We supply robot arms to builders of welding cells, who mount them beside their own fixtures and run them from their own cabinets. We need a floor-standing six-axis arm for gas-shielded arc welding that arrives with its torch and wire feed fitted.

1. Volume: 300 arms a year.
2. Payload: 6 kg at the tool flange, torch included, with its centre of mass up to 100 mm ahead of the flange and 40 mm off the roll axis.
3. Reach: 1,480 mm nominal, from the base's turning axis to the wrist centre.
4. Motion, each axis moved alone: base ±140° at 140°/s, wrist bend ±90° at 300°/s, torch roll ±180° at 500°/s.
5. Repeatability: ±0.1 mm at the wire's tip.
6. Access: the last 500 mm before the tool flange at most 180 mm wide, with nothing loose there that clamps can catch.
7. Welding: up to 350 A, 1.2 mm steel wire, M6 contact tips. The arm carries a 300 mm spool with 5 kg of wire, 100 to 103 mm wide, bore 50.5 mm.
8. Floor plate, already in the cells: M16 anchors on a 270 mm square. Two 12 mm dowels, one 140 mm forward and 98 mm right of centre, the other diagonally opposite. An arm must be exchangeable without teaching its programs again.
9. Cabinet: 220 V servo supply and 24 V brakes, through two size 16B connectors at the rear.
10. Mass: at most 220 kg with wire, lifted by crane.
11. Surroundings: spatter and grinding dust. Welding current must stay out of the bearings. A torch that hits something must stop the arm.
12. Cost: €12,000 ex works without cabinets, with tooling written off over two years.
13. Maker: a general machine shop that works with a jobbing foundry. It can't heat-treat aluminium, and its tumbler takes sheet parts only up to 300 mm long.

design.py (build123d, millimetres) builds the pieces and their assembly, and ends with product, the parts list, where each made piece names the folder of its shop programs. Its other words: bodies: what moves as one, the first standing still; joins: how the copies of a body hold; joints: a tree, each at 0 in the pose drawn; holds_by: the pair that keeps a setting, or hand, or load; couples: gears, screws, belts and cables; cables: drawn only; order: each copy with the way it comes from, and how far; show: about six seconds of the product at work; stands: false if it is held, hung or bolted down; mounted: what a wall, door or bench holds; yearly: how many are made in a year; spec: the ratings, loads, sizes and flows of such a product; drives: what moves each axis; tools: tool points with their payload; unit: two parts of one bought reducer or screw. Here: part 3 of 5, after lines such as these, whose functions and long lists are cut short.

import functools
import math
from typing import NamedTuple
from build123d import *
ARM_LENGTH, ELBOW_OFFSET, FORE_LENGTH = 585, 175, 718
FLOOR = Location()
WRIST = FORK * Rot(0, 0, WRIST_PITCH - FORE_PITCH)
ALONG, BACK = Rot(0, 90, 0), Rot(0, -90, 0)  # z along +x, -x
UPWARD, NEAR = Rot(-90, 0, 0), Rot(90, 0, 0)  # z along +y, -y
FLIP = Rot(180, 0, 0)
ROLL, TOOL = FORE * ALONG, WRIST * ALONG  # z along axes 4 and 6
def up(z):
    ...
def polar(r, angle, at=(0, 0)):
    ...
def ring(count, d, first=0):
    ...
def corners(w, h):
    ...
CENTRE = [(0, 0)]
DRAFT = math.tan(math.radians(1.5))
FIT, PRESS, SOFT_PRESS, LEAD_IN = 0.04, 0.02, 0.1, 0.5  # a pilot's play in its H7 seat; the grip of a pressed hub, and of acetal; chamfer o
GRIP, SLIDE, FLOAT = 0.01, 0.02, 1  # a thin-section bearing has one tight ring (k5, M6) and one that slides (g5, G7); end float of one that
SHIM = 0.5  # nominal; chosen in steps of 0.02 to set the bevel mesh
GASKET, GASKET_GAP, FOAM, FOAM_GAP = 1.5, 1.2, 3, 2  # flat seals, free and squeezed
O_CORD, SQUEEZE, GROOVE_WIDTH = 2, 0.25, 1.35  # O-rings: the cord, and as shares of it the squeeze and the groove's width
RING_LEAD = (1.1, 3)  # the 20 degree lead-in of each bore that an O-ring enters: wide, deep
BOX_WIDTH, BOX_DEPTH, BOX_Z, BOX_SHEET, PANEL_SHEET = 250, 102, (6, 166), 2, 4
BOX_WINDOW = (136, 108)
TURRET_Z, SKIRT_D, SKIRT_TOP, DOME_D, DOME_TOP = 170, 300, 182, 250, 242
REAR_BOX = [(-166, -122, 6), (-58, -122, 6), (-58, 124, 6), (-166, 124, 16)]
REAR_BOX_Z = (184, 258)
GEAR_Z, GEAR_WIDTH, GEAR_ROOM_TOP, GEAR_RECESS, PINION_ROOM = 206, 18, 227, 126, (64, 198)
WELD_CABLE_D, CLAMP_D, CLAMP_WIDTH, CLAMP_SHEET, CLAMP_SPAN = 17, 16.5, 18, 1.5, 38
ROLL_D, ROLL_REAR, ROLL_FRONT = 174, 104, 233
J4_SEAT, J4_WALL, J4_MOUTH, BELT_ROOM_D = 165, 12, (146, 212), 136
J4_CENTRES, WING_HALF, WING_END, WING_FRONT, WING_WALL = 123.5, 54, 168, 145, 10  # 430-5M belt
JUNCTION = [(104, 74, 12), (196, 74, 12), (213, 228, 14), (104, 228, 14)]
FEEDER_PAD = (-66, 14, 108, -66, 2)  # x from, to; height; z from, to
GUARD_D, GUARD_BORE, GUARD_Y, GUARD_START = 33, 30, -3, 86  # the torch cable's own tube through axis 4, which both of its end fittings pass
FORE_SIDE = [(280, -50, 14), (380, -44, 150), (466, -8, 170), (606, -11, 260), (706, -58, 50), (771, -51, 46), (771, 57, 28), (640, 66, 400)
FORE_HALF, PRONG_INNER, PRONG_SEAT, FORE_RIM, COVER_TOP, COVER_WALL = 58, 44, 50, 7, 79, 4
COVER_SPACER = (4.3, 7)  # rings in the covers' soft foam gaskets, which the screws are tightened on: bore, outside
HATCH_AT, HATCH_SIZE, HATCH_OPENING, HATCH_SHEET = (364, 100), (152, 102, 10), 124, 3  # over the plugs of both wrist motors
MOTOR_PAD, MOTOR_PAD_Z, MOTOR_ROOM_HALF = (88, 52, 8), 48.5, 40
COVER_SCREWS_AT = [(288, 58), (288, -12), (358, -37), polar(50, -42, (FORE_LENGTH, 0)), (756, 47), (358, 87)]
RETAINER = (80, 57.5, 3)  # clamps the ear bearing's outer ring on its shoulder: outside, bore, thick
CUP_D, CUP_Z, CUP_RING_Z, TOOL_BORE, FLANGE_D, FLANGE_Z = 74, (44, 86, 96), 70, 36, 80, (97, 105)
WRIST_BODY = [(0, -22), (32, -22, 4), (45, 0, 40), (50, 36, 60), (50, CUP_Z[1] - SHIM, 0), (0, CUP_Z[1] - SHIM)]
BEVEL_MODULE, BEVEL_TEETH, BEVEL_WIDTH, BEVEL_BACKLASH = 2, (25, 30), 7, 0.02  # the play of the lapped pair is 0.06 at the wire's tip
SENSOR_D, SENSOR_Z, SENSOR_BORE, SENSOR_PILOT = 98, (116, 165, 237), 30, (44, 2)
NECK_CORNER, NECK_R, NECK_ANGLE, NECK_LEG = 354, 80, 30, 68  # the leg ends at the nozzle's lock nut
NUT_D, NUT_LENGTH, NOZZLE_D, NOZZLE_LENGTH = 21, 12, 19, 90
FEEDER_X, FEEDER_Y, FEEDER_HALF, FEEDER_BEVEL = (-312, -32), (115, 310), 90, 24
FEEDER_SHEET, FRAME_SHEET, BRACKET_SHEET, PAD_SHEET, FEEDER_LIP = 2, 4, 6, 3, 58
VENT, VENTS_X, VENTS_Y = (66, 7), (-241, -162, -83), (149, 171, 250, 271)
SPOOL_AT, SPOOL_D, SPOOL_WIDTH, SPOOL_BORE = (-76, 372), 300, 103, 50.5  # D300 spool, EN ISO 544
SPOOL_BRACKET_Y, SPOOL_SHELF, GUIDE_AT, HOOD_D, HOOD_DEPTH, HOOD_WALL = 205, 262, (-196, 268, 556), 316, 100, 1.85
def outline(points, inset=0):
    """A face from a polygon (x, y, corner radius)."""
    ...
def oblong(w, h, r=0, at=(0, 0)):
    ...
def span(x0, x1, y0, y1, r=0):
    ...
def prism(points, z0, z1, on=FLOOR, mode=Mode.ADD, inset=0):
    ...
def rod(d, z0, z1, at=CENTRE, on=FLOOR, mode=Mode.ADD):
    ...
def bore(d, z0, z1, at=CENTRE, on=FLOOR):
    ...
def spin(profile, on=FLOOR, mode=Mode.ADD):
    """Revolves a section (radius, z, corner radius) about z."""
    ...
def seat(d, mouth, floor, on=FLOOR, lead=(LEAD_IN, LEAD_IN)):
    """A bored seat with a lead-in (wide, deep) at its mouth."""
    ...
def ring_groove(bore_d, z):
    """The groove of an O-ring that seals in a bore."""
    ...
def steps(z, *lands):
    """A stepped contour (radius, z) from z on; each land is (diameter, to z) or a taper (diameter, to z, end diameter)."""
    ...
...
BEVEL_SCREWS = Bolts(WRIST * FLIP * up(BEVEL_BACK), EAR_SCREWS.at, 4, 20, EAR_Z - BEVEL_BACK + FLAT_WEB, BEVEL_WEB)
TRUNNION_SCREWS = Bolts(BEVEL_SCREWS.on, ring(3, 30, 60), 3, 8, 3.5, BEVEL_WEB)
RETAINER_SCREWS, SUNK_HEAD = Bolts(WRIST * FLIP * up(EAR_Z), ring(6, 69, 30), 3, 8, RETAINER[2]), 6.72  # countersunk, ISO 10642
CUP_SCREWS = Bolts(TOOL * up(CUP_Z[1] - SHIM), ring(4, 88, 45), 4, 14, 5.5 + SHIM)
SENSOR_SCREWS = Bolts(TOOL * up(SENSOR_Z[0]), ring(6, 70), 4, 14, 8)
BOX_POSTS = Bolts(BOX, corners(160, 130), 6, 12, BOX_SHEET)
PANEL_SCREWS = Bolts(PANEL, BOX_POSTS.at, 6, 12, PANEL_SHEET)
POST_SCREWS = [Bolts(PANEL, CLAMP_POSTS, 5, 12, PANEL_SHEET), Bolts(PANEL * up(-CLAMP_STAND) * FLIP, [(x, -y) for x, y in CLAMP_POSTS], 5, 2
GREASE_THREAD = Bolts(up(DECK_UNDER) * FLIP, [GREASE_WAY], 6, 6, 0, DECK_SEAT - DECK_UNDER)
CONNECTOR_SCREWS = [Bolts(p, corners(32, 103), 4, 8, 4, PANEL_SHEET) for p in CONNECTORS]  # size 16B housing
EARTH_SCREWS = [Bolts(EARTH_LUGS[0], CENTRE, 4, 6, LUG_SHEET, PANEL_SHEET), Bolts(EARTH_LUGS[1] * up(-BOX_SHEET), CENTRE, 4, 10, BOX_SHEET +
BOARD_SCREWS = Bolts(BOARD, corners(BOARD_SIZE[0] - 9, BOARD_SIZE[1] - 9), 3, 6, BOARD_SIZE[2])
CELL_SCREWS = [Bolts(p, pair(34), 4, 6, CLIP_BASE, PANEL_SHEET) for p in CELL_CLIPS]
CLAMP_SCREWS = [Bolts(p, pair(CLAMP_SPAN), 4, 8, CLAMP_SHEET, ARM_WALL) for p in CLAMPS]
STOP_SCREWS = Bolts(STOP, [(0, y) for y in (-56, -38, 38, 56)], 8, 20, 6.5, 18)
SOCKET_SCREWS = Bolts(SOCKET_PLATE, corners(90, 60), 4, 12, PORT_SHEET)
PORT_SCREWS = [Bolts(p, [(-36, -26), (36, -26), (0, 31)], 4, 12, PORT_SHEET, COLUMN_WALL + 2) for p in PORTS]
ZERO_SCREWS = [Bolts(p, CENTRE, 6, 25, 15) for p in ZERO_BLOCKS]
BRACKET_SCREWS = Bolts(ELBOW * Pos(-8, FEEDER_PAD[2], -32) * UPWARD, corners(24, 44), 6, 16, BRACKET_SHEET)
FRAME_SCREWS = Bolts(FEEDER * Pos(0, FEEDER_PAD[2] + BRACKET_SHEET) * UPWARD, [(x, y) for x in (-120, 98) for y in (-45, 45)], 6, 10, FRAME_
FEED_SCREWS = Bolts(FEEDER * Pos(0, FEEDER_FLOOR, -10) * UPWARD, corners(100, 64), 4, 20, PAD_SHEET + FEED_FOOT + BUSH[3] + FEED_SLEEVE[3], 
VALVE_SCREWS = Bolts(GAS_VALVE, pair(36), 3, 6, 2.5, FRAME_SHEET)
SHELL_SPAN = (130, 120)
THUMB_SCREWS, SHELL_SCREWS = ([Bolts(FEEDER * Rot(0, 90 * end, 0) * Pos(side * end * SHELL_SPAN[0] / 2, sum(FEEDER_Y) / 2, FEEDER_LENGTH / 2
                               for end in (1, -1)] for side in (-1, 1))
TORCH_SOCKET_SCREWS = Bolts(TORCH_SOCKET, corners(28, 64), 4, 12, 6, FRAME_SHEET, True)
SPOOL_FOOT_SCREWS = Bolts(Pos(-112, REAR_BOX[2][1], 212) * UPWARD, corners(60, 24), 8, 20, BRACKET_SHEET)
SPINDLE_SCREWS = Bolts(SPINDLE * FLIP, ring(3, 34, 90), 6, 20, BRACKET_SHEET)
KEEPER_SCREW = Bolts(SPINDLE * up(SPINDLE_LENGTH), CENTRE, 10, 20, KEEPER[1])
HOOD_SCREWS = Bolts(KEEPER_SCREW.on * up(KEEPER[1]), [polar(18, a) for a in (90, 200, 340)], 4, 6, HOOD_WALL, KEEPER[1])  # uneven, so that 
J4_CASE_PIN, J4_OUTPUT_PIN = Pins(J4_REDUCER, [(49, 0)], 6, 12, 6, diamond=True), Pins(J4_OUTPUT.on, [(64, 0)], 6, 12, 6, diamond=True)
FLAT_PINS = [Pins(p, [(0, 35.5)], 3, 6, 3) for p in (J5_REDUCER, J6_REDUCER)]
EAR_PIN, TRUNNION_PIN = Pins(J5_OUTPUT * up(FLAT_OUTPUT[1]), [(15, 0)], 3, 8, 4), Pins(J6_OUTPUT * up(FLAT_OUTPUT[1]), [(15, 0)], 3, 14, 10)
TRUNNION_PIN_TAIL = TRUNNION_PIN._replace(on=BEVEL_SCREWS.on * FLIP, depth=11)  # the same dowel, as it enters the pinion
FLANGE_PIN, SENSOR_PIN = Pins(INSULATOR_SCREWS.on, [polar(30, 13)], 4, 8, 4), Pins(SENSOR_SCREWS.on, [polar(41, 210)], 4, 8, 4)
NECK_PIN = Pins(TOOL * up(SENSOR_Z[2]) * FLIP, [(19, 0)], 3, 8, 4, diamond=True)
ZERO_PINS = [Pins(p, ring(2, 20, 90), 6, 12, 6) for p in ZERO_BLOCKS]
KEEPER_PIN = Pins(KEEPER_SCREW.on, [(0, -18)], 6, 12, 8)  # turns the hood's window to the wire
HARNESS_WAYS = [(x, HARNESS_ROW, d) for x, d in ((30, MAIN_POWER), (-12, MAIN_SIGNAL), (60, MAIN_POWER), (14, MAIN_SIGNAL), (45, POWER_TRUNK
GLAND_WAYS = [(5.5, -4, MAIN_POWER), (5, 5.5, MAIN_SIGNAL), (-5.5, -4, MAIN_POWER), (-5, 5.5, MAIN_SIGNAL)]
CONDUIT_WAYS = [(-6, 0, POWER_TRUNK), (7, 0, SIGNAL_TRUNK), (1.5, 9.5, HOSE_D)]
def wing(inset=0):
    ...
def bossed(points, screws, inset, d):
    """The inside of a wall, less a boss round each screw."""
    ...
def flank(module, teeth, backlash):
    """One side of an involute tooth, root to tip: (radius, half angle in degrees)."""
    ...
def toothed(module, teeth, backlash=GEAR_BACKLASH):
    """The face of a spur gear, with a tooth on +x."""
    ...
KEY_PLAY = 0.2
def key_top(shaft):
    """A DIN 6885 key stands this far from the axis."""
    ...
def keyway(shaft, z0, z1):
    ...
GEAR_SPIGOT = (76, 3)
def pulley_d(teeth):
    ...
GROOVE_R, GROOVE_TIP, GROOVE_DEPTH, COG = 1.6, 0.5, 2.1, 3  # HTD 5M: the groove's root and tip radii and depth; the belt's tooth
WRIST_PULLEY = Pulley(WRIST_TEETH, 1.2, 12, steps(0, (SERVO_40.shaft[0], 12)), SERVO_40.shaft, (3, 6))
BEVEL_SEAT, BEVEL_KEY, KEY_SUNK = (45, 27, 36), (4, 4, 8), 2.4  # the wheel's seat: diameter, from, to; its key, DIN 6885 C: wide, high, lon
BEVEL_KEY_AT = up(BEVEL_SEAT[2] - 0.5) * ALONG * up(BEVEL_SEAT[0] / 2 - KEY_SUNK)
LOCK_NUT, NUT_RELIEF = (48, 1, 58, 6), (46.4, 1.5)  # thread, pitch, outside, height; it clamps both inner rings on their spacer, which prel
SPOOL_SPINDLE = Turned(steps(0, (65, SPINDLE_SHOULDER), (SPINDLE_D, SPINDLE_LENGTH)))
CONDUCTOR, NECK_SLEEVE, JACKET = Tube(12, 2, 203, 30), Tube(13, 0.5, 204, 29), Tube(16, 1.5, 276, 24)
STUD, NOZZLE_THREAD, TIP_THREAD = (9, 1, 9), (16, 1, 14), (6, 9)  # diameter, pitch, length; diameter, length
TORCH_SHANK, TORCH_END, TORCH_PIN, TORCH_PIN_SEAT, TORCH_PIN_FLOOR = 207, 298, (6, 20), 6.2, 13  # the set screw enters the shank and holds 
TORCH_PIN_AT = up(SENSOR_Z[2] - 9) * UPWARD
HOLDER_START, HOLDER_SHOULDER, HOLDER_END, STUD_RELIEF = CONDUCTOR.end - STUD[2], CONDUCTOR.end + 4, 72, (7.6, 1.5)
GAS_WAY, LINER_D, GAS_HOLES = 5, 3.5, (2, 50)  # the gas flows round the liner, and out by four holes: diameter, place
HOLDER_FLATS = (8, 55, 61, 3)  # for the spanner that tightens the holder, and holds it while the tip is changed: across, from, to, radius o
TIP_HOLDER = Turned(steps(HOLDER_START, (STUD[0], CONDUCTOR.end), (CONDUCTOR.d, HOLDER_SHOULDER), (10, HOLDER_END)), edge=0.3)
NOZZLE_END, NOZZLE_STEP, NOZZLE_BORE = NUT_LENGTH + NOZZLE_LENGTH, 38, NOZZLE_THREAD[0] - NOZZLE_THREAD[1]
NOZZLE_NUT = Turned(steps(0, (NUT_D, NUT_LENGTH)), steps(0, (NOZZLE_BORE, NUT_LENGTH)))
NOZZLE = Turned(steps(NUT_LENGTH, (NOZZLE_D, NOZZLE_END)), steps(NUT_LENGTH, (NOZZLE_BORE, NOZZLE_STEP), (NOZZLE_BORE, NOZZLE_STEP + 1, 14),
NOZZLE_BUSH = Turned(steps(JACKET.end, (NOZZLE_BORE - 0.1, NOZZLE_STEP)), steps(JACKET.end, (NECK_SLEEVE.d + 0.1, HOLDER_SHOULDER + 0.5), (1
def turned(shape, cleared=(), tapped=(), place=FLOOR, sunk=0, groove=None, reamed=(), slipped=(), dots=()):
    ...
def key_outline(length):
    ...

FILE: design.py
def make_tip_holder():
    across, start, end, r = HOLDER_FLATS
    with BuildPart() as part:
        spin(TIP_HOLDER.section())
        spin(span(STUD_RELIEF[0] / 2, STUD[0], CONDUCTOR.end - STUD_RELIEF[1], CONDUCTOR.end), mode=Mode.SUBTRACT)
        bore(GAS_WAY, HOLDER_START, HOLDER_END)
        bore(TIP_THREAD[0], HOLDER_END - TIP_THREAD[1], HOLDER_END)
        for turn in (0, 90):
            bore(GAS_HOLES[0], -8, 8, on=up(GAS_HOLES[1]) * Rot(0, 0, turn) * ALONG)
        for turn in (0, 180):
            prism(span(across / 2, CONDUCTOR.d, start - r, end + r, r), -across, across, Rot(0, 0, turn) * NEAR, Mode.SUBTRACT)
    return part.part


def make_nozzle_nut():
    with BuildPart() as part:
        spin(NOZZLE_NUT.section())
        bore(NOZZLE_THREAD[0], 0, NUT_LENGTH)
    return part.part


def make_nozzle():
    with BuildPart() as part:
        spin(NOZZLE.section())
        bore(NOZZLE_THREAD[0], NUT_LENGTH, NUT_LENGTH + NOZZLE_THREAD[2])
    return part.part


def make_nozzle_bush():
    return turned(NOZZLE_BUSH)


def make_spool_spindle():
    return turned(SPOOL_SPINDLE, tapped=[SPINDLE_SCREWS, KEEPER_SCREW], place=SPINDLE, reamed=[KEEPER_PIN])


def swan_neck(tube):
    with BuildLine() as path:
        FilletPolyline((tube.start, 0), (NECK_CORNER, 0), polar(NECK_LEG + tube.end, -NECK_ANGLE, (NECK_CORNER, 0)), radius=NECK_R)
    with BuildSketch(Plane.YZ.offset(tube.start)) as section:
        Circle(tube.d / 2)
        Circle(tube.d / 2 - tube.wall, mode=Mode.SUBTRACT)
    sweep(section.sketch, path.line)


def make_torch_neck():
    with BuildPart() as part:
        swan_neck(JACKET)
    return part.part


def make_neck_sleeve():
    with BuildPart() as part:
        swan_neck(NECK_SLEEVE)
    return part.part


CONDUCTOR_ENDS = [ALONG * up(CONDUCTOR.start) * FLIP, WRIST.inverse() * TIP * up(CONDUCTOR.end)]


def make_conductor():
    with BuildPart() as part:
        swan_neck(CONDUCTOR)
        for end in CONDUCTOR_ENDS:
            bore(STUD[0], -STUD[2] - 1, 0, on=end)
    return part.part


HOOD, HOOD_TOP, HOOD_HOLE, HOOD_SHEET = SPINDLE * Rot(0, 0, -141), SPINDLE_LENGTH + KEEPER[1] + HOOD_WALL, 20, 3
HOOD_WINDOW = (80, 96, 10)  # on +x, open to the rim, for the wire from any layer of a full or an empty spool: wide, top, corner


def hood_form(wall=0, beyond=0):
    r, low = HOOD_D / 2 - wall, HOOD_TOP - HOOD_DEPTH - beyond
    return [(0, low), (r + (HOOD_TOP - wall - low) * 2 * DRAFT, low), (r, HOOD_TOP - wall, 8 - wall), (0, HOOD_TOP - wall)]


def make_spool_hood():
    with BuildPart() as part:
        spin(hood_form())
        spin(hood_form(HOOD_WALL), mode=Mode.SUBTRACT)
        bore(HOOD_HOLE, 0, HOOD_TOP)
        prism(span(-HOOD_WINDOW[1], 0, -HOOD_WINDOW[0] / 2, HOOD_WINDOW[0] / 2, HOOD_WINDOW[2]), 100, HOOD_D, ALONG, Mode.SUBTRACT)
        clear(HOOD_SCREWS, HOOD)
    return part.part


# ================================================================ milled blocks
BLOCK_CORNER = 2


def make_stop_block():
    with BuildPart() as part:
        prism(oblong(*STOP_FOOT[:2], STOP_CORNER), 0, STOP_HEIGHT)
        for side in STOP_FLANKS:
            prism(span(-STOP_FOOT[0], STOP_FOOT[0], 0, STOP_FOOT[1]), STOP_FOOT[2], STOP_HEIGHT, side, Mode.SUBTRACT)
        clear(STOP_SCREWS, STOP, STOP_FOOT[2])
    return part.part


def make_zero_block():
    with BuildPart() as part:
        prism(oblong(*ZERO_SIZE[:2], BLOCK_CORNER), 0, ZERO_SIZE[2])
        bore(ZERO_PINS[0].d + SLIDE, 0, ZERO_SIZE[2], ZERO_PINS[0].at)
        mark(BLOCK_SLOT, ZERO_BLOCKS[0])
        clear(ZERO_SCREWS[0], ZERO_BLOCKS[0], ZERO_SIZE[2])
    return part.part


# ================================================================ sheet
def plate(points, thick, place=FLOOR, cleared=(), tapped=(), round_holes=(), slots=()):
    """A flat piece. round_holes: (diameter, points); slots: (length, width, points)."""
    with BuildPart() as part:
        prism(points, 0, thick)
        for d, at in round_holes:
            bore(d, 0, thick, at)
        for length, width, at in slots:
            for p in at:
                prism(oblong(length, width, min(width / 2, length / 2), p), 0, thick, mode=Mode.SUBTRACT)
        clear(cleared, place)
        tap(tapped, place)
    return part.part


def make_connector_box():
    # The corner slits are welded shut before coating, and drawn as folded
    w, h, t, rim = BOX_WIDTH / 2, (BOX_Z[1] - BOX_Z[0]) / 2, BOX_SHEET, BOX_DEPTH - FOAM_GAP
    with BuildPart() as part:
        for half, other, on in ((w, h, NEAR), (h, w, Rot(0, 0, 90) * NEAR)):
            prism(strip([(-half, rim), (-half, 0), (half, 0), (half, rim)], t, t), -other + 2.5 * t, other - 2.5 * t, on)
            for way in (1, -1):
                prism(span(way * (half - t), way * half, 3 * t, rim), -other + t + 0.3, other - t - 0.3, on)
        prism(oblong(*BOX_WINDOW, 10, (0, -4)), 0, t, mode=Mode.SUBTRACT)
        clear([BOX_POSTS, EARTH_SCREWS[1]], BOX)
    return part.part


CONNECTOR_CUTOUT, STANDOFF_HOLE = (36, 86), 4.2


def make_connector_panel():
    with BuildPart() as part:
        add(plate(oblong(BOX_WIDTH, BOX_Z[1] - BOX_Z[0], 4), PANEL_SHEET, PANEL, [PANEL_SCREWS, POST_SCREWS[0]], [*CONNECTOR_SCREWS, *CELL_SCREWS, EARTH_SCREWS[0]]))
        for inlet in (GAS_INLET, GREASE_INLET):
            bore(GUIDE_THREAD + 0.5, -PANEL_SHEET, 0, on=PANEL.inverse() * inlet)
        for place in CONNECTORS:
            prism(oblong(*CONNECTOR_CUTOUT, 3), -PANEL_SHEET, 0, PANEL.inverse() * place, Mode.SUBTRACT)
        bore(STANDOFF_HOLE, -BOARD_STAND - PANEL_SHEET, 0, BOARD_SCREWS.at, PANEL.inverse() * BOARD)
    return part.part


def gasket(points, opening, thick, screws=None, inset=0, hole=None):
    """Drawn free, about its middle plane."""
    with BuildPart() as part:
        prism(points, -thick / 2, thick / 2, inset=inset)
        extrude(opening, amount=thick, both=True, mode=Mode.SUBTRACT)
        if screws:
            bore(hole or METRIC[screws.m][1], -thick, thick, screws.at)
    return part.part


def make_panel_gasket():
    rim = oblong(BOX_WIDTH, BOX_Z[1] - BOX_Z[0], 2)
    return gasket(rim, outline(rim, 6), FOAM)


def make_junction_gasket():
    return gasket(JUNCTION, bossed(JUNCTION, JUNCTION_SCREWS.at, 7, 14), GASKET, JUNCTION_SCREWS)


def make_cover_gasket():
    """Soft closed-cell sponge, 0.04 MPa at a third squeezed."""
    return gasket(FORE_SIDE, bossed(FORE_SIDE, COVER_SCREWS_AT, FORE_RIM, 11), FOAM, COVER_SCREWS[0], FORE_HALF * DRAFT, COVER_SPACER[1])


def make_hatch_gasket():
    return gasket(oblong(*HATCH_SIZE), outline(oblong(HATCH_OPENING, 2 * MOTOR_ROOM_HALF, 4)), GASKET, HATCH_SCREWS)


def make_motor_hatch():
    return plate(oblong(*HATCH_SIZE), HATCH_SHEET, HATCH * up(GASKET_GAP), [HATCH_SCREWS])


def shim(outside, inside, groups, pins=None):
    with BuildPart() as part:
        rod(outside, 0, SHIM)
        bore(inside, 0, SHIM)
        for screws in groups:
            bore(METRIC[screws.m][1], 0, SHIM, screws.at)
        if pins:
            bore(pins.d + 0.4, 0, SHIM, pins.at)
    return part.part


def make_pinion_shim():
    return shim(44, FLAT_SPIGOT[0] + 0.3, [BEVEL_SCREWS, TRUNNION_SCREWS], TRUNNION_PIN)


def make_cup_shim():
    """Its bore clears the cup's O-ring."""
    return shim(2 * WRIST_BODY[-2][0], CUP_D + 3, [CUP_SCREWS])


def make_ear_retainer():
    outside, inside, thick = RETAINER
    hole = METRIC[RETAINER_SCREWS.m][1]
    with BuildPart() as part:
        rod(outside, 0, thick)
        bore(inside, 0, thick)
        holes(RETAINER_SCREWS, RETAINER_SCREWS.on, lambda b: steps(0, (hole, thick - (SUNK_HEAD - hole) / 2), (hole, thick, SUNK_HEAD)))
    return part.part


def make_cable_clamp():
    r, top, foot = CLAMP_D / 2 + CLAMP_SHEET, CLAMP_D + CLAMP_SHEET, CLAMP_SPAN / 2 + 6
    section = strip([(foot, CLAMP_SHEET), (r, CLAMP_SHEET), (r, top), (-r, top), (-r, CLAMP_SHEET), (-foot, CLAMP_SHEET)], CLAMP_SHEET, CLAMP_SHEET)
    with BuildPart() as part:
        prism([(x, z, c + 6 * (z > CLAMP_D / 2)) for x, z, c in section], -CLAMP_WIDTH / 2, CLAMP_WIDTH / 2, NEAR)
        clear(CLAMP_SCREWS[0], CLAMPS[0])
    return part.part


def make_socket_plate():
    return plate(oblong(104, REAR_BOX_Z[1] - REAR_BOX_Z[0], 4), PORT_SHEET, SOCKET_PLATE, [SOCKET_SCREWS], round_holes=[(SOCKET_THREAD, SOCKETS_AT)])


LINK_SHEET, SOCKET_BACK = 3, 12


def make_socket_link():
    """Carries the welding current from the inlet socket to the outlet beside it."""
    return plate(oblong(SOCKETS_AT[1][0] * 2 + 26, 26, 12), LINK_SHEET, round_holes=[(GUIDE_THREAD + 0.5, SOCKETS_AT)])


def make_port_plate():
    return plate(PORT_PLATE, PORT_SHEET, PORTS[0], [PORT_SCREWS[0]], round_holes=[(PORT_THREAD, CENTRE)])


def make_j4_motor_plate():
    return plate(oblong(66, 98, 6), J4_PLATE_SHEET, J4_PLATE, tapped=[J4_MOTOR_SCREWS], round_holes=[(SERVO_60.pilot + 0.3, CENTRE)], slots=[(10, METRIC[5][1], J4_PLATE_SCREWS.at)])


def make_wrist_motor_plate():
    return plate(oblong(76, 46, 5), PLATE_SHEET, J5_MOTOR, tapped=[WRIST_MOTOR_SCREWS[0]], round_holes=[(SERVO_40.pilot + 0.3, CENTRE)], slots=[(7, METRIC[4][1], WRIST_PLATE_SCREWS[0].at)])


def make_belt_cover():
    with BuildPart() as part:
        rod(ROLL_D - 2, 0, BELT_COVER_SHEET)
        prism(wing(), 0, BELT_COVER_SHEET)
        bore(J4_BORE + 1, 0, BELT_COVER_SHEET)
        clear(BELT_COVER_SCREWS, BELT_COVER)
    return part.part


def make_belt_gasket():
    """Drawn free, about its middle plane."""
    half = GASKET / 2
    with BuildPart() as part:
        rod(ROLL_D - 2, -half, half)
        prism(wing(), -half, half)
        bore(BELT_ROOM_D, -GASKET, GASKET)
        prism(span(40, WING_END - 15, -WING_HALF + 8, WING_HALF - 8, 14), -GASKET, GASKET, mode=Mode.SUBTRACT)
        bore(METRIC[BELT_COVER_SCREWS.m][1], -GASKET, GASKET, BELT_COVER_SCREWS.at)
    return part.part


FEEDER_BED = FEEDER_HALF - FEEDER_BEVEL - 2
FEEDER_BRACKET, FLOOR_VENTS = FEEDER * Pos(0, FEEDER_PAD[2]) * UPWARD, [(x, y) for x in (-69, 10) for y in (-34, -10)]


def make_feeder_bracket():
    """It has holes under the tips of the screws in the frame's floor."""
    end, nose = FEEDER_LENGTH / 2, FEEDER_PAD[1] - sum(FEEDER_X) / 2
    shape = [(-end, -FEEDER_BED, 6), (end - 12, -FEEDER_BED, 6), (end + 8, -FEEDER_PAD[4], 10), (nose, -FEEDER_PAD[4], 6), (nose, -FEEDER_PAD[3], 6), (end, -FEEDER_PAD[3], 0), (end - 30, FEEDER_BED, 0), (-end, FEEDER_BED, 6)]
    tips = [tuple((FEEDER_BRACKET.inverse() * p).position)[:2] for p in FEED_SCREWS.places()]
    return plate(shape, BRACKET_SHEET, FEEDER_BRACKET, [BRACKET_SCREWS], [FRAME_SCREWS], [(6, tips)], [(*VENT, FLOOR_VENTS)])


def make_feeder_pad():
    """The wire is live, and the feed unit with it: this pad and four bushes keep it off the frame."""
    return plate(oblong(134, 84, 6), PAD_SHEET, FEED_SCREWS.on, round_holes=[(BUSH[1] + 0.3, FEED_SCREWS.at)])


ACROSS_FEEDER = Rot(0, -90, 0)  # x toward the near side, y up, z to the rear
GUIDE_THREAD, FEEDER_PORT = 12, (Pos(FEEDER_LENGTH / 2, 246, 0) * ALONG, 30)


def make_feeder_frame():
    end, low, top, wide = FEEDER_LENGTH / 2 - FEEDER_SHEET, FEEDER_FLOOR - FRAME_SHEET, FEEDER_Y[1] - 4, FEEDER_HALF - 6
    with BuildPart() as part:
        prism(strip([(-end, top), (-end, low), (end, low), (end, top)], FRAME_SHEET, FRAME_SHEET), -wide, wide)
        face = [(-FEEDER_BED, low - 1), (FEEDER_BED, low - 1), (FEEDER_BED, low + 9), (wide, low + 31), (wide, top - 22), (FEEDER_BED, top), (-FEEDER_BED, top), (-wide, top - 22), (-wide, low + 31), (-FEEDER_BED, low + 9)]
        prism(face, -FEEDER_LENGTH, FEEDER_LENGTH, ACROSS_FEEDER, Mode.INTERSECT)
        bore(SOCKET_SLEEVE[0] + 0.5, -10, 2, on=FEEDER.inverse() * TORCH_SOCKET)
        bore(GUIDE_THREAD + 0.5, -10, 2, on=FEEDER.inverse() * GUIDES[1])
        bore(FEEDER_PORT[1], -10, 2, on=FEEDER_PORT[0])
        for p in FLOOR_VENTS:
            prism(oblong(*VENT, VENT[1] / 2, p), low, FEEDER_FLOOR, UPWARD, Mode.SUBTRACT)
        clear(FRAME_SCREWS, FEEDER)
        tap([FEED_SCREWS, VALVE_SCREWS, TORCH_SOCKET_SCREWS, *SHELL_SCREWS, *THUMB_SCREWS], FEEDER)
    return part.part


def make_feeder_cover():
    """One half; the other is the same piece turned round."""
    (low, top), w, b, t, end = FEEDER_Y, FEEDER_HALF, FEEDER_BEVEL, FEEDER_SHEET, FEEDER_LENGTH / 2
    with BuildPart() as part:
        prism(strip([(w - b, low), (w, low + b), (w, top - b), (w - b, top), (0.5, top)], t, t), -end + 2 * t + 0.5, end - 2 * t - 0.5, ACROSS_FEEDER)
        prism(strip([(end, w - FEEDER_LIP), (end, w), (-end, w), (-end, w - FEEDER_LIP)], t, t), -top + b + 3, -low - b - 3, NEAR)
        lip = [(w - FEEDER_LIP, low + 3), (w - b - 1, low + 3), (w - 2.5 * t, low + b), (w - 2.5 * t, top - b), (w - b - 1, top - 3), (w - FEEDER_LIP, top - 3)]
        for way in (1, -1):
            prism(lip, way * end, way * (end - t), ACROSS_FEEDER)
        with BuildSketch(Plane.XY.offset(w)):
            with Locations(*[(x - sum(FEEDER_X) / 2, y) for x in VENTS_X for y in VENTS_Y]):
                SlotOverall(*VENT)
        extrude(amount=-t, mode=Mode.SUBTRACT)
        half = METRIC[4][1] / 2
        for y in (low + top - SHELL_SPAN[1]) / 2, (low + top + SHELL_SPAN[1]) / 2:
            prism(span(w - FEEDER_LIP - 5, SHELL_SPAN[0] / 2 + half, y - half, y + half, half), -end - 1, end + 1, ACROSS_FEEDER, Mode.SUBTRACT)
    return part.part


def make_spool_bracket():
    foot, y, t, top, x = REAR_BOX[2][1], SPOOL_BRACKET_Y, BRACKET_SHEET, GUIDE_AT[2], GUIDE_AT[0]
    with BuildPart() as part:
        prism(strip([(foot + t, 188), (foot + t, SPOOL_SHELF), (y + t, SPOOL_SHELF), (y + t, top - t), (GUIDE_AT[1] + 22, top - t)], t, 8), -240, 0, Rot(90, 90, 0))
        shape = [(-156, 180), (-68, 180), (-68, 300, 20), (-30, 350, 30), (-30, 410, 30), (x + 26, 505, 20), (x + 26, top + 1), (x - 26, top + 1), (x - 26, 400, 60), (-156, 300, 30)]
        prism(shape, -400, 0, NEAR, Mode.INTERSECT)
        bore(GUIDE_THREAD + 0.5, -t, 0, on=GUIDES[0])
        clear(SPOOL_FOOT_SCREWS)
        clear(SPINDLE_SCREWS)
    return part.part


def make_spool_keeper():
    with BuildPart() as part:
        Cylinder(KEEPER[0] / 2, KEEPER[1], align=(Align.CENTER, Align.CENTER, Align.MIN))
        clear(KEEPER_SCREW, KEEPER_SCREW.on)
        bore(KEEPER_PIN.d + 0.3, 0, KEEPER[1], KEEPER_PIN.at)
        tap(HOOD_SCREWS, KEEPER_SCREW.on)
    return part.part


def make_brake_plate():
    with BuildPart() as part:
        rod(FELT[0], 0, BRAKE_SHEET)
        bore(SPINDLE_D + 0.5, 0, BRAKE_SHEET)
    return part.part


def make_battery_board():
    return plate(oblong(*BOARD_SIZE[:2]), BOARD_SIZE[2], round_holes=[(3.2, BOARD_SCREWS.at)])


# ================================================================ bought
GAP = 0.1  # between the fixed and the turning part of a unit


def servo_ends(size):
    return [-sum(size.lengths[:k + 1]) for k in range(3)]


def servo_socket(size, k):
    """The power and brake socket (0) and the encoder socket (1): z points out of its mouth."""
    ends = servo_ends(size)
    z, foot = ((ends[0] + 0.16 * size.frame, size.frame / 2), (ends[1] - 4 if size.frame < 50 else (ends[1] + ends[2]) / 2, 0.36 * size.frame))[k]
    return Pos(0, size.frame / 2 + 4.5 if size.frame < 50 else foot + size.frame / 7, z) * UPWARD


def servo_housing(size, z0, z1):
    """The square housing, with a groove down each corner for the flange screws."""
    corner = size.circle / 2 / math.sqrt(2) - METRIC[size.screw][2] / 2 - 1
    prism(oblong(size.frame, size.frame, size.frame / 10), z0, z1)
    for x, y in corners(2 * corner + size.frame, 2 * corner + size.frame):
        prism(oblong(size.frame, size.frame, size.screw * 1.2, (x, y)), z0, z1, mode=Mode.SUBTRACT)


def make_stator(size):
    end, shaft = servo_ends(size)[0], size.shaft[0]
    with BuildPart() as part:
        servo_housing(size, end, -size.flange)
        prism(oblong(size.frame, size.frame, size.frame / 12), -size.flange, 0)
        rod(size.pilot - FIT, 0, size.spigot)
        rod(size.frame / 5, -size.frame / 5, 0, on=servo_socket(size, 0))
        bore(METRIC[size.screw][1], -size.flange, 0, ring(4, size.circle, 45))
        bore(shaft + 2 + GAP, end, 6)
        bore(size.frame / 2 + 1, end + 8 - GAP, -12 + GAP)
    return part.part

def make_brake(size):
    front, end, _ = servo_ends(size)
    with BuildPart() as part:
        servo_housing(size, end, front - 1)
        rod(0.8 * size.frame, front - 1, front)
        bore(size.shaft[0] + 1, end, front)
        bore(0.62 * size.frame + 1, front - 10.3, front - 5.7)
    return part.part


def make_encoder(size):
    _, front, end = servo_ends(size)
    with BuildPart() as part:
        spin([(0, end), (0.36 * size.frame, end, size.frame / 16), (0.37 * size.frame, front), (0, front)])
        rod(size.frame / 6, -max(size.frame / 5, 11), 0, on=servo_socket(size, 1))
        bore(0.4 * size.frame + 2, front - 9, front)
    return part.part


def keyed_shaft(shaft, z0, z1):
    spin(Turned(steps(z0 - 12, (shaft[0] - 0.02, z1))).section())
    prism(span(0, key_top(shaft), -shaft[2] / 2 + 0.01, shaft[2] / 2 - 0.01), z0, z1 - 1)


def shaft_thread(size):
    return [Bolts(up(size.shaft[1]), CENTRE, size.end, 2 * size.end + 1, 0)] if size.end else []


def make_rotor(size):
    """Shaft with its key, magnets, brake disc and code disc."""
    stator, brake, _ = servo_ends(size)
    d = size.shaft[0]
    with BuildPart() as part:
        spin(Turned(steps(brake - 7, (0.4 * size.frame, brake - 5), (d, stator - 10), (0.62 * size.frame, stator - 6), (d, stator), (d + 2, stator + 8), (size.frame / 2, -12), (d + 2, 5), (d - 0.02, 12)), edge=0.2).section())
        keyed_shaft(size.shaft, 0.3 * size.shaft[1] + 4, size.shaft[1])
        tap(shaft_thread(size))
    return part.part


def o_ring_z(size):
    return -size.back / 2


def make_cycloid_case(size, screws, pin):
    nose = size.out - 10
    with BuildPart() as part:
        spin(Turned(steps(-size.back, (size.pilot - FIT, 0), (size.flange, size.thick), (size.carrier + 10, nose)),
                    steps(-size.back, (size.carrier + GAP, -4), (size.carrier - 16 + GAP, 14), (size.carrier + GAP, nose))).section())
        ring_groove(size.pilot, o_ring_z(size))
        bore(METRIC[screws.m][1], 0, size.thick, screws.at)
        slip(pin, screws.on)
    return part.part


def make_cycloid_carrier(size, place, input_d, pin, *groups):
    with BuildPart() as part:
        spin(Turned(steps(-size.back, (size.carrier - FIT, -4 - GAP), (size.carrier - 16, 14 + GAP), (size.carrier - FIT, size.out))).section())
        if size.hole:
            bore(input_d + GAP, -size.back, 18 + GAP)
            bore(input_d + 12, 8 - GAP, 18 + GAP)
            seat(size.hole, size.out, 0, lead=RING_LEAD)
            bore(4, -size.back, size.out, [GREASE_WAY])
        else:
            bore(input_d + 2, -size.back, INPUT_PINION[1] - 1)
            bore(INPUT_PINION[0] + 1, 0, INPUT_PINION[2] + 10)
        slip(pin, place)
        tap(groups, place)
    return part.part


def make_j1_input():
    face = TURRET_Z - GEAR_Z
    with BuildPart() as part:
        spin(Turned(steps(face - GEAR_SPIGOT[1] + 0.2, (GEAR_SPIGOT[0] - FIT, face), (120, face + 14), (GEAR_SPIGOT[0], 8), (GEAR_SPIGOT[0] + 10, 18)), steps(face - GEAR_SPIGOT[1] + 0.2, (J1_RV.hole, 18))).section())
        tap(GEAR_SCREWS, J1_REDUCER)
    return part.part


def input_hub(servo):
    return servo.shaft[0] + 2 * INPUT_WALL


def make_input_gear(servo, bolt):
    """A cycloidal reducer's input gear: z = 0 is the motor's flange. The floor of its bore is drawn against the shaft's end."""
    d, length, _ = servo.shaft
    with BuildPart() as part:
        spin(Turned(steps(10, (input_hub(servo), length + 6), (INPUT_PINION[0], length + bolt.grip)), steps(10, (d, length), (METRIC[bolt.m][1], length + bolt.grip))).section())
        keyway(servo.shaft, 0, length)
    return part.part


J4_LENGTH = J4_FACE - J4_SEAT


def make_j4_case():
    with BuildPart() as part:
        spin(Turned(steps(0, (J4_BODY - FIT, 50)), steps(0, (J4_INPUT[0] + GAP, 14 - GAP), (92 + GAP, 32), (100 + GAP, 44), (92 + GAP, 50))).section())
        slip(J4_CASE_PIN, J4_REDUCER)
        tap(J4_CASE, J4_REDUCER)
    return part.part


def make_j4_output():
    with BuildPart() as part:
        spin(Turned(steps(14, (92, 32 + GAP), (100, 44 - GAP), (92, J4_LENGTH - J4_FLANGE[1]), (J4_FLANGE[0] - FIT, J4_LENGTH)), steps(14, (80 + GAP, 30 + GAP), (J4_BORE, J4_LENGTH))).section())
        slip(J4_OUTPUT_PIN, J4_REDUCER)
        clear(J4_OUTPUT, J4_REDUCER)
        tap(J4_TUBE_SCREWS, J4_REDUCER)
    return part.part


def make_j4_generator():
    with BuildPart() as part:
        spin(Turned(steps(J4_INPUT[1] - J4_SEAT, (J4_INPUT[0] - FIT, 14), (80, 30)), steps(J4_INPUT[1] - J4_SEAT, (J4_BORE, 30))).section())
        tap(J4_PULLEY_SCREWS, J4_REDUCER)
    return part.part


def make_flat_case():
    with BuildPart() as part:
        spin(Turned(steps(-6, (FLAT_BODY - FIT, 0), (FLAT_FLANGE[0], FLAT_FLANGE[1])), steps(-6, (FLAT_OUTPUT[0] + GAP, -3), (FLAT_BORE, FLAT_FLANGE[1])), 0.3).section())
        slip(FLAT_PINS[0], J5_REDUCER)
        clear(FLAT_CASES[0], J5_REDUCER)
    return part.part


def make_flat_output():
    """With the flexspline, and the seat of the pilot bearing."""
    d, low, top = GENERATOR
    with BuildPart() as part:
        spin(Turned(steps(FLAT_OUTPUT[1] - FLAT_SPIGOT[1], (FLAT_SPIGOT[0] - FIT / 2, FLAT_OUTPUT[1]), (FLAT_OUTPUT[0] - FIT, -3 + GAP), (FLAT_BORE - GAP, top)), edge=0.3).section())
        bore(d + GAP, low - GAP, top)
        seat(PILOT_BEARING[1] + SLIDE, low - GAP, PILOT_BEARING_Z)
        bore(PILOT_BEARING[1] - 3, PILOT_BEARING_Z - 1, PILOT_BEARING_Z)
        slip(EAR_PIN, J5_OUTPUT)
        clear(EAR_SCREWS, J5_OUTPUT, 5)
    return part.part


def make_flat_generator():
    """On its shaft, with a journal on each side."""
    (d, low, top), pulley_z = GENERATOR, PULLEY_Z - PRONG_SEAT
    with BuildPart() as part:
        spin(Turned(steps(PILOT_BEARING_Z, (PILOT_BEARING[0] + PILOT_GRIP, PILOT_BEARING_Z + PILOT_BEARING[2]), (PILOT_BEARING[0] + 2, low), (d, top),
                          (INPUT_BEARING[0] + 2.5, INPUT_BEARING_Z), (INPUT_BEARING[0] + GRIP, pulley_z)), edge=0.3).section())
        keyed_shaft(SERVO_40.shaft, pulley_z + 1, pulley_z + WRIST_PULLEY.length)
    return part.part


def bevel(teeth, mate, inside):
    """A straight bevel gear with its apex at the origin and a gap on +x; inside: the section from the heel round to the toe."""
    cone, m = math.atan2(teeth, mate), BEVEL_MODULE
    distance, virtual = m * math.hypot(teeth, mate) / 2, teeth / math.cos(cone)
    heel = lambda rise: (m * teeth / 2 + rise * math.cos(cone), m * mate / 2 - rise * math.sin(cone))
    toe = lambda rise: tuple(v * (1 - BEVEL_WIDTH / distance) for v in heel(rise))
    side = [(r - m * virtual / 2, (180 / virtual - h) / math.cos(cone)) for r, h in flank(m, virtual, BEVEL_BACKLASH / 2)]
    side.append((1.4 * m, side[-1][1] + 1))

    def gap(scale):
        points = [(heel(rise), way * half) for way, run in ((1, side), (-1, side[::-1])) for rise, half in run]
        return Wire.make_polygon([Vector(r, r * math.tan(math.radians(a)), z) * scale for (r, z), a in points])
    cutter = Solid.make_loft([gap(0.7), gap(1.03)], ruled=True)
    with BuildPart() as part:
        spin([toe(-1.5 * m), toe(m), heel(m), heel(-1.5 * m), *inside])
        with PolarLocations(0, teeth):
            add(cutter, mode=Mode.SUBTRACT)
    return part.part


BEVEL_PINION_PLACE, BEVEL_WHEEL_PLACE = WRIST * FLIP * Rot(0, 0, 180 / BEVEL_TEETH[0]), TOOL


def make_bevel_pinion():
    web, spigot, end = BEVEL_BACK - BEVEL_WEB, (FLAT_SPIGOT[0] - FIT / 2) / 2, BEVEL_BACK + FLAT_SPIGOT[1]
    with BuildPart() as part:
        add(bevel(*BEVEL_TEETH, [(22, BEVEL_BACK), (spigot, BEVEL_BACK), (spigot, end - 0.3), (spigot - 0.3, end), (0, end), (0, web), (18.6, web)]))
        slip(TRUNNION_PIN_TAIL, BEVEL_PINION_PLACE)
        tap([BEVEL_SCREWS, TRUNNION_SCREWS], BEVEL_PINION_PLACE)
    return part.part


def make_bevel_wheel():
    """Pressed on over its key, up to the shaft's shoulder, which takes its thrust."""
    d, start, end = BEVEL_SEAT
    with BuildPart() as part:
        add(bevel(*BEVEL_TEETH[::-1], [(28, 28), (28, end), (d / 2 + 0.3, end), (d / 2, end - 1), (d / 2, start - 0.5), (20.5, start - 0.5), (20.5, 22.4)]))
        prism(span(-1, BEVEL_KEY[2] + 0.5, -BEVEL_KEY[0] / 2, BEVEL_KEY[0] / 2), 0, BEVEL_KEY[1] + KEY_PLAY, BEVEL_KEY_AT, Mode.SUBTRACT)
    return part.part


def make_bevel_key():
    with BuildPart() as part:
        prism(key_outline(BEVEL_KEY[2]), 0, BEVEL_KEY[1])
    return part.part


def make_lock_nut():
    bore_d, _, outside, height = LOCK_NUT
    with BuildPart() as part:
        spin(Turned(steps(-height, (outside, -0.5), (54, 0)), steps(-height, (bore_d, 0)), 0.3).section())
        with Locations(up(-height / 2)), PolarLocations(outside / 2, 4):
            Box(4, 6, height, mode=Mode.SUBTRACT)
    return part.part


def make_ring(size, inner):
    """A ball bearing's outer ring, or its inner ring with the balls."""
    d, outer, width = size
    mean, wall, ball = (d + outer) / 4, (outer - d) / 6.5, (outer - d) / 7.5
    with BuildPart() as part:
        if inner:
            spin(span(d / 2, d / 2 + wall, 0, width, 0.3))
            with Locations(up(width / 2)), PolarLocations(mean, 12):
                Sphere(ball)
        else:
            spin(span(outer / 2 - wall, outer / 2, 0, width, 0.3))
            with Locations(up(width / 2)):
                Torus(mean, ball + 0.03, mode=Mode.SUBTRACT)
    return part.part


def make_roller_ring(size, inner):
    """A crossed roller bearing's outer ring, or its inner ring with the band of rollers."""
    d, outer, width = size
    mean, middle, half, gap = (d + outer) / 4, width / 2, (outer - d) / 7, 0.5
    with BuildPart() as part:
        if inner:
            spin([(d / 2, 0, 0.3), (mean - gap, 0), (mean - gap, middle - half - gap), (mean + half, middle), (mean - gap, middle + half + gap), (mean - gap, width), (d / 2, width, 0.3)])
        else:
            spin([(outer / 2, 0, 0.3), (outer / 2, width, 0.3), (mean + 2 * gap, width), (mean + 2 * gap, middle + half - 2 * gap + 0.03), (mean + half + 0.03, middle), (mean + 2 * gap, middle - half + 2 * gap - 0.03), (mean + 2 * gap, 0)])
    return part.part


def make_shaft_seal(size):
    r, outer, w = size[0] / 2, size[1] / 2, size[2]
    with BuildPart() as part:
        spin([(r + 0.6, 0), (outer, 0), (outer, w), (outer - 1.2, w), (outer - 1.2, 1.2), (r + 2, 1.2), (r + 2, 0.9 * w), (r + 0.6, 0.9 * w), (r - 0.3, 0.7 * w)])
    return part.part


def make_o_ring(d, cord=O_CORD):
    with BuildPart() as part:
        Torus((d + cord) / 2, cord / 2)
    return part.part


def band(r0, r1, centres, thick):
    """The face of a band round a circle at the origin and one at x = centres."""
    lean = math.degrees(math.acos((r0 - r1) / centres))

    def loop(rise):
        ends = [[Vector(*polar(r + rise, a, (x, 0))) for a in angles] for r, x, angles in ((r0, 0, (lean, 180, -lean)), (r1, centres, (-lean, 0, lean)))]
        return Wire([Edge.make_three_point_arc(*ends[0]), Edge.make_line(ends[0][2], ends[1][0]), Edge.make_three_point_arc(*ends[1]), Edge.make_line(ends[1][2], ends[0][0])])
    return Face(loop(thick), [loop(0)])


TIE_WIDTH, TIE_Z = 7.6, 90


def make_lead_tie():
    """Round the cable guard and the leads that lie on it, on +x."""
    with BuildPart() as part:
        extrude(band(GUARD_D / 2, 15, 7.7, 1.5), amount=TIE_WIDTH, dir=(0, 0, 1))
        prism(span(-GUARD_D / 2 - 7, -GUARD_D / 2 - 1, -4, 4, 1), 0, TIE_WIDTH)
    return part.part


def make_belt(teeth, centres):
    """Round a pulley at the origin and one at x = centres; the teeth are drawn on the free runs."""
    r0, r1 = (pulley_d(n) / 2 for n in teeth)
    lean = math.degrees(math.acos((r0 - r1) / centres))
    start, run = polar(r0, lean), centres * math.sin(math.radians(lean))
    cogs = [polar(s, lean - 90, start) for s in range(4 * BELT_PITCH, int(run) - 3 * BELT_PITCH, BELT_PITCH)]
    with BuildPart() as part:
        extrude(band(r0, r1, centres, 1.7), amount=BELT_WIDTH, dir=(0, 0, 1))
        rod(COG, 0, BELT_WIDTH, [(x, way * y) for x, y in cogs for way in (1, -1)])
    return part.part


def make_sensor_base():
    low, top, _ = SENSOR_Z
    with BuildPart() as part:
        spin(Turned(steps(low, (SENSOR_D - 3, low + 6), (SENSOR_D, top - 14), (SENSOR_D - 1.5, top - 13), (SENSOR_D, top)), steps(low, (SENSOR_PILOT[0], low + SENSOR_PILOT[1] + 0.5), (TOOL_BORE, top))).section())
        for x, y in SENSOR_SCREWS.at:
            prism(span(30, 60, -5, 5, 4), low + SENSOR_SCREWS.grip, top - 18, Rot(0, 0, math.degrees(math.atan2(y, x))), Mode.SUBTRACT)
            bore(4, 44, 50, on=up(top - 7) * Rot(0, 0, math.degrees(math.atan2(y, x)) + 30) * ALONG)
            bore(DOT_D, 44, 50, on=up(low + 3) * Rot(0, 0, math.degrees(math.atan2(y, x)) + 18) * ALONG)
        slip(SENSOR_PIN, TOOL)
        clear(SENSOR_SCREWS, TOOL, top - low)
    return part.part


def make_sensor_head():
    _, low, top = SENSOR_Z
    with BuildPart() as part:
        spin([(SENSOR_BORE / 2, low), (SENSOR_D / 2 - 1, low), (SENSOR_D / 2 - 1, low + 30, 8), (31, top - 16, 6), (29, top, 2), (SENSOR_BORE / 2, top)])
        bore(METRIC[4][4], low, top, SENSOR_SCREWS.at)
        with Locations(up(low + 9)), PolarLocations(SENSOR_D / 2 - 1, 18):
            Box(4, 4, 12, mode=Mode.SUBTRACT)  # flutes
        rod(14, -12, 12, on=Pos(0, 29, top - 9) * ALONG)  # clamp boss
        slip(NECK_PIN, TOOL)
        bore(TORCH_PIN[0], 0, 40, on=TORCH_PIN_AT)
    return part.part


FERRULE_START, FERRULE_FLOOR, TORCH_CABLE_D = 175, 195, 20


def make_ferrule():
    with BuildPart() as part:
        spin(Turned(steps(FERRULE_START, (SENSOR_BORE - 1, CONDUCTOR.start), (STUD[0], CONDUCTOR.start + STUD[2])), steps(FERRULE_START, (TORCH_CABLE_D, FERRULE_FLOOR), (GAS_WAY, CONDUCTOR.start + STUD[2]))).section())
    return part.part


def make_contact_tip():
    with BuildPart() as part:
        spin(Turned(steps(HOLDER_END - 7, (6, HOLDER_END), (8, NOZZLE_END - 8), (8, NOZZLE_END - 2, 4.5)), steps(HOLDER_END - 7, (1.4, NOZZLE_END - 2)), 0.3).section())
    return part.part


PIN_SET_AT = up(PIN_GROOVE[1]) * UPWARD


def socket_waist():
    return oblong(SOCKET_WAIST[0], SOCKET_WAIST[0], 4)


def make_torch_socket():
    d, start, end = POWER_PIN
    mouth, entry, chamber = SOCKET_REAR - GAS_NIPPLE[1], Vector(*GAS_NIPPLE_AT, SOCKET_REAR + GAS_DRILL), Vector(*GAS_CHAMBER_AT, start - GAS_CHAMBER[1])
    with BuildPart() as part:
        spin(Turned(steps(-40, (14, SOCKET_REAR), (SOCKET_BARREL, start), (36, 50), (36, end, 27)), steps(-40, (GUIDE_SEAT, start), (d, end))).section())
        bore(SOCKET_BARREL + 2, *SOCKET_WAIST[1:])
        prism(socket_waist(), *SOCKET_WAIST[1:])
        rod(14, 0, 28, on=up(18) * BACK)  # stud of the welding cable
        rod(GAS_NIPPLE[0], mouth, SOCKET_REAR, [GAS_NIPPLE_AT])
        bore(GUIDE_SEAT, -40, start)
        bore(GAS_CHAMBER[0], chamber.Z, start)
        bore(GAS_DRILL, mouth, entry.Z + 1, [GAS_NIPPLE_AT])
        bore(GAS_DRILL, 0, (chamber - entry).length + 1, on=Location(Plane(entry, z_dir=chamber - entry)))
        bore(PIN_SET[0], 0, 20, on=PIN_SET_AT)
    return part.part


def make_socket_flange():
    with BuildPart() as part:
        prism(oblong(48, 82, 12), 0, TORCH_SOCKET_SCREWS.grip)
        spin(Turned(steps(-SOCKET_SLEEVE[1], (SOCKET_SLEEVE[0], 1))).section())
        bore(SOCKET_BARREL, -SOCKET_SLEEVE[1], SOCKET_WAIST[1])
        prism(socket_waist(), *SOCKET_WAIST[1:], mode=Mode.SUBTRACT)
        bore(SOCKET_BARREL, SOCKET_WAIST[2], TORCH_SOCKET_SCREWS.grip)
        clear(TORCH_SOCKET_SCREWS, TORCH_SOCKET)
    return part.part


def make_power_pin():
    """Crimped on the torch cable; the socket's set screw bears in its groove."""
    (d, start, end), (groove, middle, width) = POWER_PIN, PIN_GROOVE
    with BuildPart() as part:
        spin(Turned(steps(start, (d - FIT, middle - width / 2), (groove, middle + width / 2), (d - FIT, end), (PIN_CRIMP[0], PIN_CRIMP[2])),
                    steps(start, (GAS_WAY, PIN_CRIMP[1]), (TORCH_CABLE_D, PIN_CRIMP[2])), 0.3).section())
    return part.part


FEED_TEETH, FEED_GEARS = 30, [(0, -33), (-24, -15), (24, -15), (-24, 15), (24, 15)]  # pinion, drive rolls, pressure rolls; module 1
FEED_MESH = [(1, 0), (2, 0), (3, 1), (4, 2)]
FEED_TURNS = [0]
for follower, driver in FEED_MESH:
    FEED_TURNS.append(2 * math.degrees(math.atan2(*[FEED_GEARS[follower][k] - FEED_GEARS[driver][k] for k in (1, 0)])) + 180 + 180 / FEED_TEETH - FEED_TURNS[driver])
FEED_PLACES = [FEED_UNIT * Pos(*p) * Rot(0, 0, a) for p, a in zip(FEED_GEARS, FEED_TURNS)]
FEED_MOTOR_END = Pos(0, 112, -52)


def make_feed_unit():
    floor = FEEDER_FLOOR + PAD_SHEET - ELBOW_OFFSET
    with BuildPart() as part:
        prism(span(-66, 66, floor, 52, 5), -26, -14)
        for way in (1, -1):
            prism(span(way * 40, way * 62, floor, floor + FEED_FOOT), -50, 30)  # feet
        prism(span(-30, 30, floor + 5, -4, 14), -68, -26)  # worm gear
        rod(56, -6, 92, on=Pos(0, 0, -52) * UPWARD)  # motor
        rod(40, 92, FEED_MOTOR_END.position.Y, on=Pos(0, 0, -52) * UPWARD)  # encoder
        for way in (1, -1):
            prism(span(way * 4, way * 60, 34, 46, 3), -14, 8)  # pressure arm
            rod(14, 44, 78, on=Pos(way * 52, 0, 0) * UPWARD)  # its knob
            prism(span(way * 44, way * 66, -8, 8, 2), -14, 8)  # wire guide
        prism(oblong(20, 8, 2), -14, 6)  # middle guide
        bore(2, -12, 12, on=ALONG)
        for way in (1, -1):
            bore(GUIDE_TUBE[0] + GAP, way * 40, way * 70, on=ALONG)
        rod(10, -14, 7, FEED_GEARS[1:])
        rod(14, 6 + GAP, 9, FEED_GEARS[1:])
        bore(12 + GAP, -50 - GAP, -14, FEED_GEARS[:1])
        bore(30, -50 - GAP, -40 + GAP, FEED_GEARS[:1])
        bore(BUSH[1] + 0.2, PAD_SHEET, PAD_SHEET + FEED_FOOT, FEED_SCREWS.at, FEED_UNIT.inverse() * FEED_SCREWS.on)
    return part.part


def make_guide_tube():
    """Both mouths are funnels."""
    d, inside, length, _ = GUIDE_TUBE
    with BuildPart() as part:
        spin(Turned(steps(0, (d, length)), steps(0, (d - 0.8, 3, inside), (inside, length - 3), (inside, length, d - 0.8)), 0.2).section())
    return part.part


def make_collared(size, start, top):
    """An insulating bush or its steel sleeve; z = 0 is the feeder's floor."""
    hole, shank, collar, height = size
    with BuildPart() as part:
        spin(Turned(steps(start, (shank, top - height), (collar, top)), steps(start, (hole, top)), 0.2).section())
    return part.part


def make_feed_gear(roll, groove=0):
    with BuildPart() as part:
        extrude(up(-14 + GAP) * toothed(1, FEED_TEETH), amount=6.5, dir=(0, 0, 1))
        if roll:
            spin([(0, -8), (12, -8), (12, -7), (14.9, -7), (14.9, -1), (14.9 - groove, 0), (14.9, 1), (14.9, 6), (0, 6)])
            bore(10 + GAP, -14, 6)
        else:
            rod(12, -50, -13)
            rod(28, -50, -40)
    return part.part


def make_gas_valve():
    with BuildPart() as part:
        prism(oblong(46, 24, 3), 0, VALVE_SCREWS.grip)
        prism(oblong(22, 24, 2), 0, 22)
        rod(24, 22, 52)
        rod(9, -24, 24, on=up(13) * NEAR)
        bore(3, -24, 24, on=up(13) * NEAR)
        clear(VALVE_SCREWS, GAS_VALVE)
    return part.part


def make_spool():
    low, flange = SPINDLE_SHOULDER, 5
    with BuildPart() as part:
        spin(Turned(steps(low, (SPOOL_D, low + flange), (222, low + SPOOL_WIDTH - flange), (SPOOL_D, low + SPOOL_WIDTH)), steps(low, (SPOOL_BORE, low + SPOOL_WIDTH))).section())
        spin(span(34, 94, low + flange, low + SPOOL_WIDTH + 1), mode=Mode.SUBTRACT)
    return part.part


def make_felt_ring():
    """Drawn free; it grips the spindle, and the sprung plate presses it against the spool's hub."""
    with BuildPart() as part:
        spin(span(FELT[1] / 2, FELT[0] / 2, -FELT[2] / 2, FELT[2] / 2))
    return part.part


def make_plain_ring(outside, inside, length):
    with BuildPart() as part:
        spin(span(inside / 2, outside / 2, 0, length))
    return part.part


GUIDE_LENGTH = 112


def make_wire_guide():
    with BuildPart() as part:
        spin(Turned(steps(-14, (GUIDE_THREAD, 0), (22, 30), (22, GUIDE_LENGTH, 12)), steps(-14, (GUIDE_SEAT, 30), (10, GUIDE_LENGTH))).section())
    return part.part


CONDUIT_D, GLAND_HEIGHT, FITTING_LENGTH, FITTING_BEND = 34, 18, 12, (44, 32, 98)  # elbow: straight, radius, angle
FITTING_PLACE = PORTS[0] * up(PORT_SHEET) * Rot(0, 0, -24)
FITTING_MOUTH = Pos(0, FITTING_BEND[1], FITTING_BEND[0]) * Rot(-FITTING_BEND[2], 0, 0) * Pos(0, -FITTING_BEND[1])


def pierce(ways, z0, z1):
    for x, y, d in ways:
        bore(d, z0, z1, [(x, y)])


def make_lead_gland():
    with BuildPart() as part:
        hexagon(36, 0, 6)
        spin([(0, -FITTING_THREAD), (PORT_THREAD / 2, -FITTING_THREAD), (PORT_THREAD / 2, 6), (17.5, 6), (17.5, GLAND_HEIGHT, 4), (0, GLAND_HEIGHT)])
        bore(27, -FITTING_THREAD, 4)
        pierce(GLAND_WAYS, 0, GLAND_HEIGHT)
    return part.part


def make_conduit_fitting(bent):
    """An insert in the thread grips the two trunks and the hose."""
    length = FITTING_BEND[0] if bent else FITTING_LENGTH
    with BuildPart() as part:
        spin(Turned(steps(-FITTING_THREAD, (PORT_THREAD, 0), (50, 7), (42, length)), steps(-FITTING_THREAD, (27, 3), (CONDUIT_D, length))).section())
        rod(28, -FITTING_THREAD, 2)
        pierce([(x, y if bent else -y, d) for x, y, d in CONDUIT_WAYS], -FITTING_THREAD, 2)
        if bent:
            with BuildSketch(Plane.XY.offset(length)):
                Circle(20)
                Circle(CONDUIT_D / 2, mode=Mode.SUBTRACT)
            revolve(axis=Axis((0, FITTING_BEND[1], length), (-1, 0, 0)), revolution_arc=FITTING_BEND[2])
    return part.part


def make_weld_socket():
    with BuildPart() as part:
        spin(Turned(steps(-26, (GUIDE_THREAD, -SOCKET_BACK), (SOCKET_THREAD, 0), (34, 12), (30, 34))).section())
        bore(13, 10, 34)
    return part.part


def make_weld_plug():
    with BuildPart() as part:
        spin(Turned(steps(12, (13, 34), (32, 50), (32, 70, 22))).section())
    return part.part


def make_socket_cap():
    """A dust cap on a strap, whose eye grips the socket."""
    with BuildPart() as part:
        rod(36, 26, 30)
        prism(span(-62, 0, -3, 3), 26, 30)
        rod(12, 26, 52, [(-64, 0)])
        spin(Turned(steps(50, (40, 58), (24, 70))).section(), Pos(-64, 0))
        bore(29.2, 26, 30)
    return part.part


def make_connector():
    with BuildPart() as part:
        prism(oblong(43, 113, 4), 0, 4)
        prism(oblong(43, 93, 5), 4, 27)
        prism(oblong(34, 78, 2), -14, 0)
        prism(oblong(35, 83, 3), 16, 27, mode=Mode.SUBTRACT)
        for y in (-40, 40):
            rod(9, -25, 25, on=Pos(0, y, 16) * ALONG)  # lever pivots
        clear(CONNECTOR_SCREWS[0], CONNECTORS[0])
    return part.part


LUG_END = (16, 0, 3)


def make_earth_lug():
    with BuildPart() as part:
        rod(9, 0, LUG_SHEET)
        prism(span(0, 10, -2, 2), 0, LUG_SHEET)
        rod(5, 7, LUG_END[0], on=up(LUG_END[2]) * ALONG)
        bore(4.3, 0, LUG_SHEET)
    return part.part


def make_cell():
    with BuildPart() as part:
        spin(Turned(steps(-CELL_LENGTH / 2, (CELL_D, CELL_LENGTH / 2))).section())
    return part.part


CELL_AXIS = up(CLIP_BASE + CELL_D / 2) * NEAR


def make_cell_clip():
    with BuildPart() as part:
        prism(oblong(44, 18, 2), 0, CLIP_BASE)
        rod(CELL_D + 3, -9, 9, on=CELL_AXIS)
        bore(CELL_D, -9, 9, on=CELL_AXIS)
        prism(oblong(CELL_D - 2.5, 20), CLIP_BASE + CELL_D / 2, 2 * CELL_D, mode=Mode.SUBTRACT)
        clear(CELL_SCREWS[0], CELL_CLIPS[0])
    return part.part


def make_gas_inlet():
    with BuildPart() as part:
        hexagon(17, 0, 6)
        spin(Turned(steps(-18, (GUIDE_THREAD, 6), (10, 22))).section())
        bore(4, -18, 22)
    return part.part


def make_grease_elbow():
    """Its outlet points along -x."""
    with BuildPart() as part:
        rod(GREASE_THREAD.m, -GREASE_THREAD.length, 0)
        rod(10, 0, GREASE_ELBOW_DROP + 5)
        rod(10, 0, 14, on=up(GREASE_ELBOW_DROP) * BACK)
        bore(3, -GREASE_THREAD.length, GREASE_ELBOW_DROP + 1)
        bore(3, 0, 14, on=up(GREASE_ELBOW_DROP) * BACK)
    return part.part


def make_harness_clamp():
    with BuildPart() as part:
        prism(span(*HARNESS_BAR[:4], 3), 0, HARNESS_BAR[4])
        pierce(HARNESS_WAYS, 0, HARNESS_BAR[4])
        clear(POST_SCREWS[1], HARNESS_CLAMP)
    return part.part


POST_ENDS = [screws._replace(on=on, at=CENTRE) for screws, on in zip(POST_SCREWS, (FLOOR, up(-CLAMP_STAND) * FLIP))]


def make_clamp_post():
    with BuildPart() as part:
        hexagon(8, -CLAMP_STAND, 0)
        tap(POST_ENDS)
    return part.part


PLUG_FACE = -TERMINALS_SIZE[0] / 2
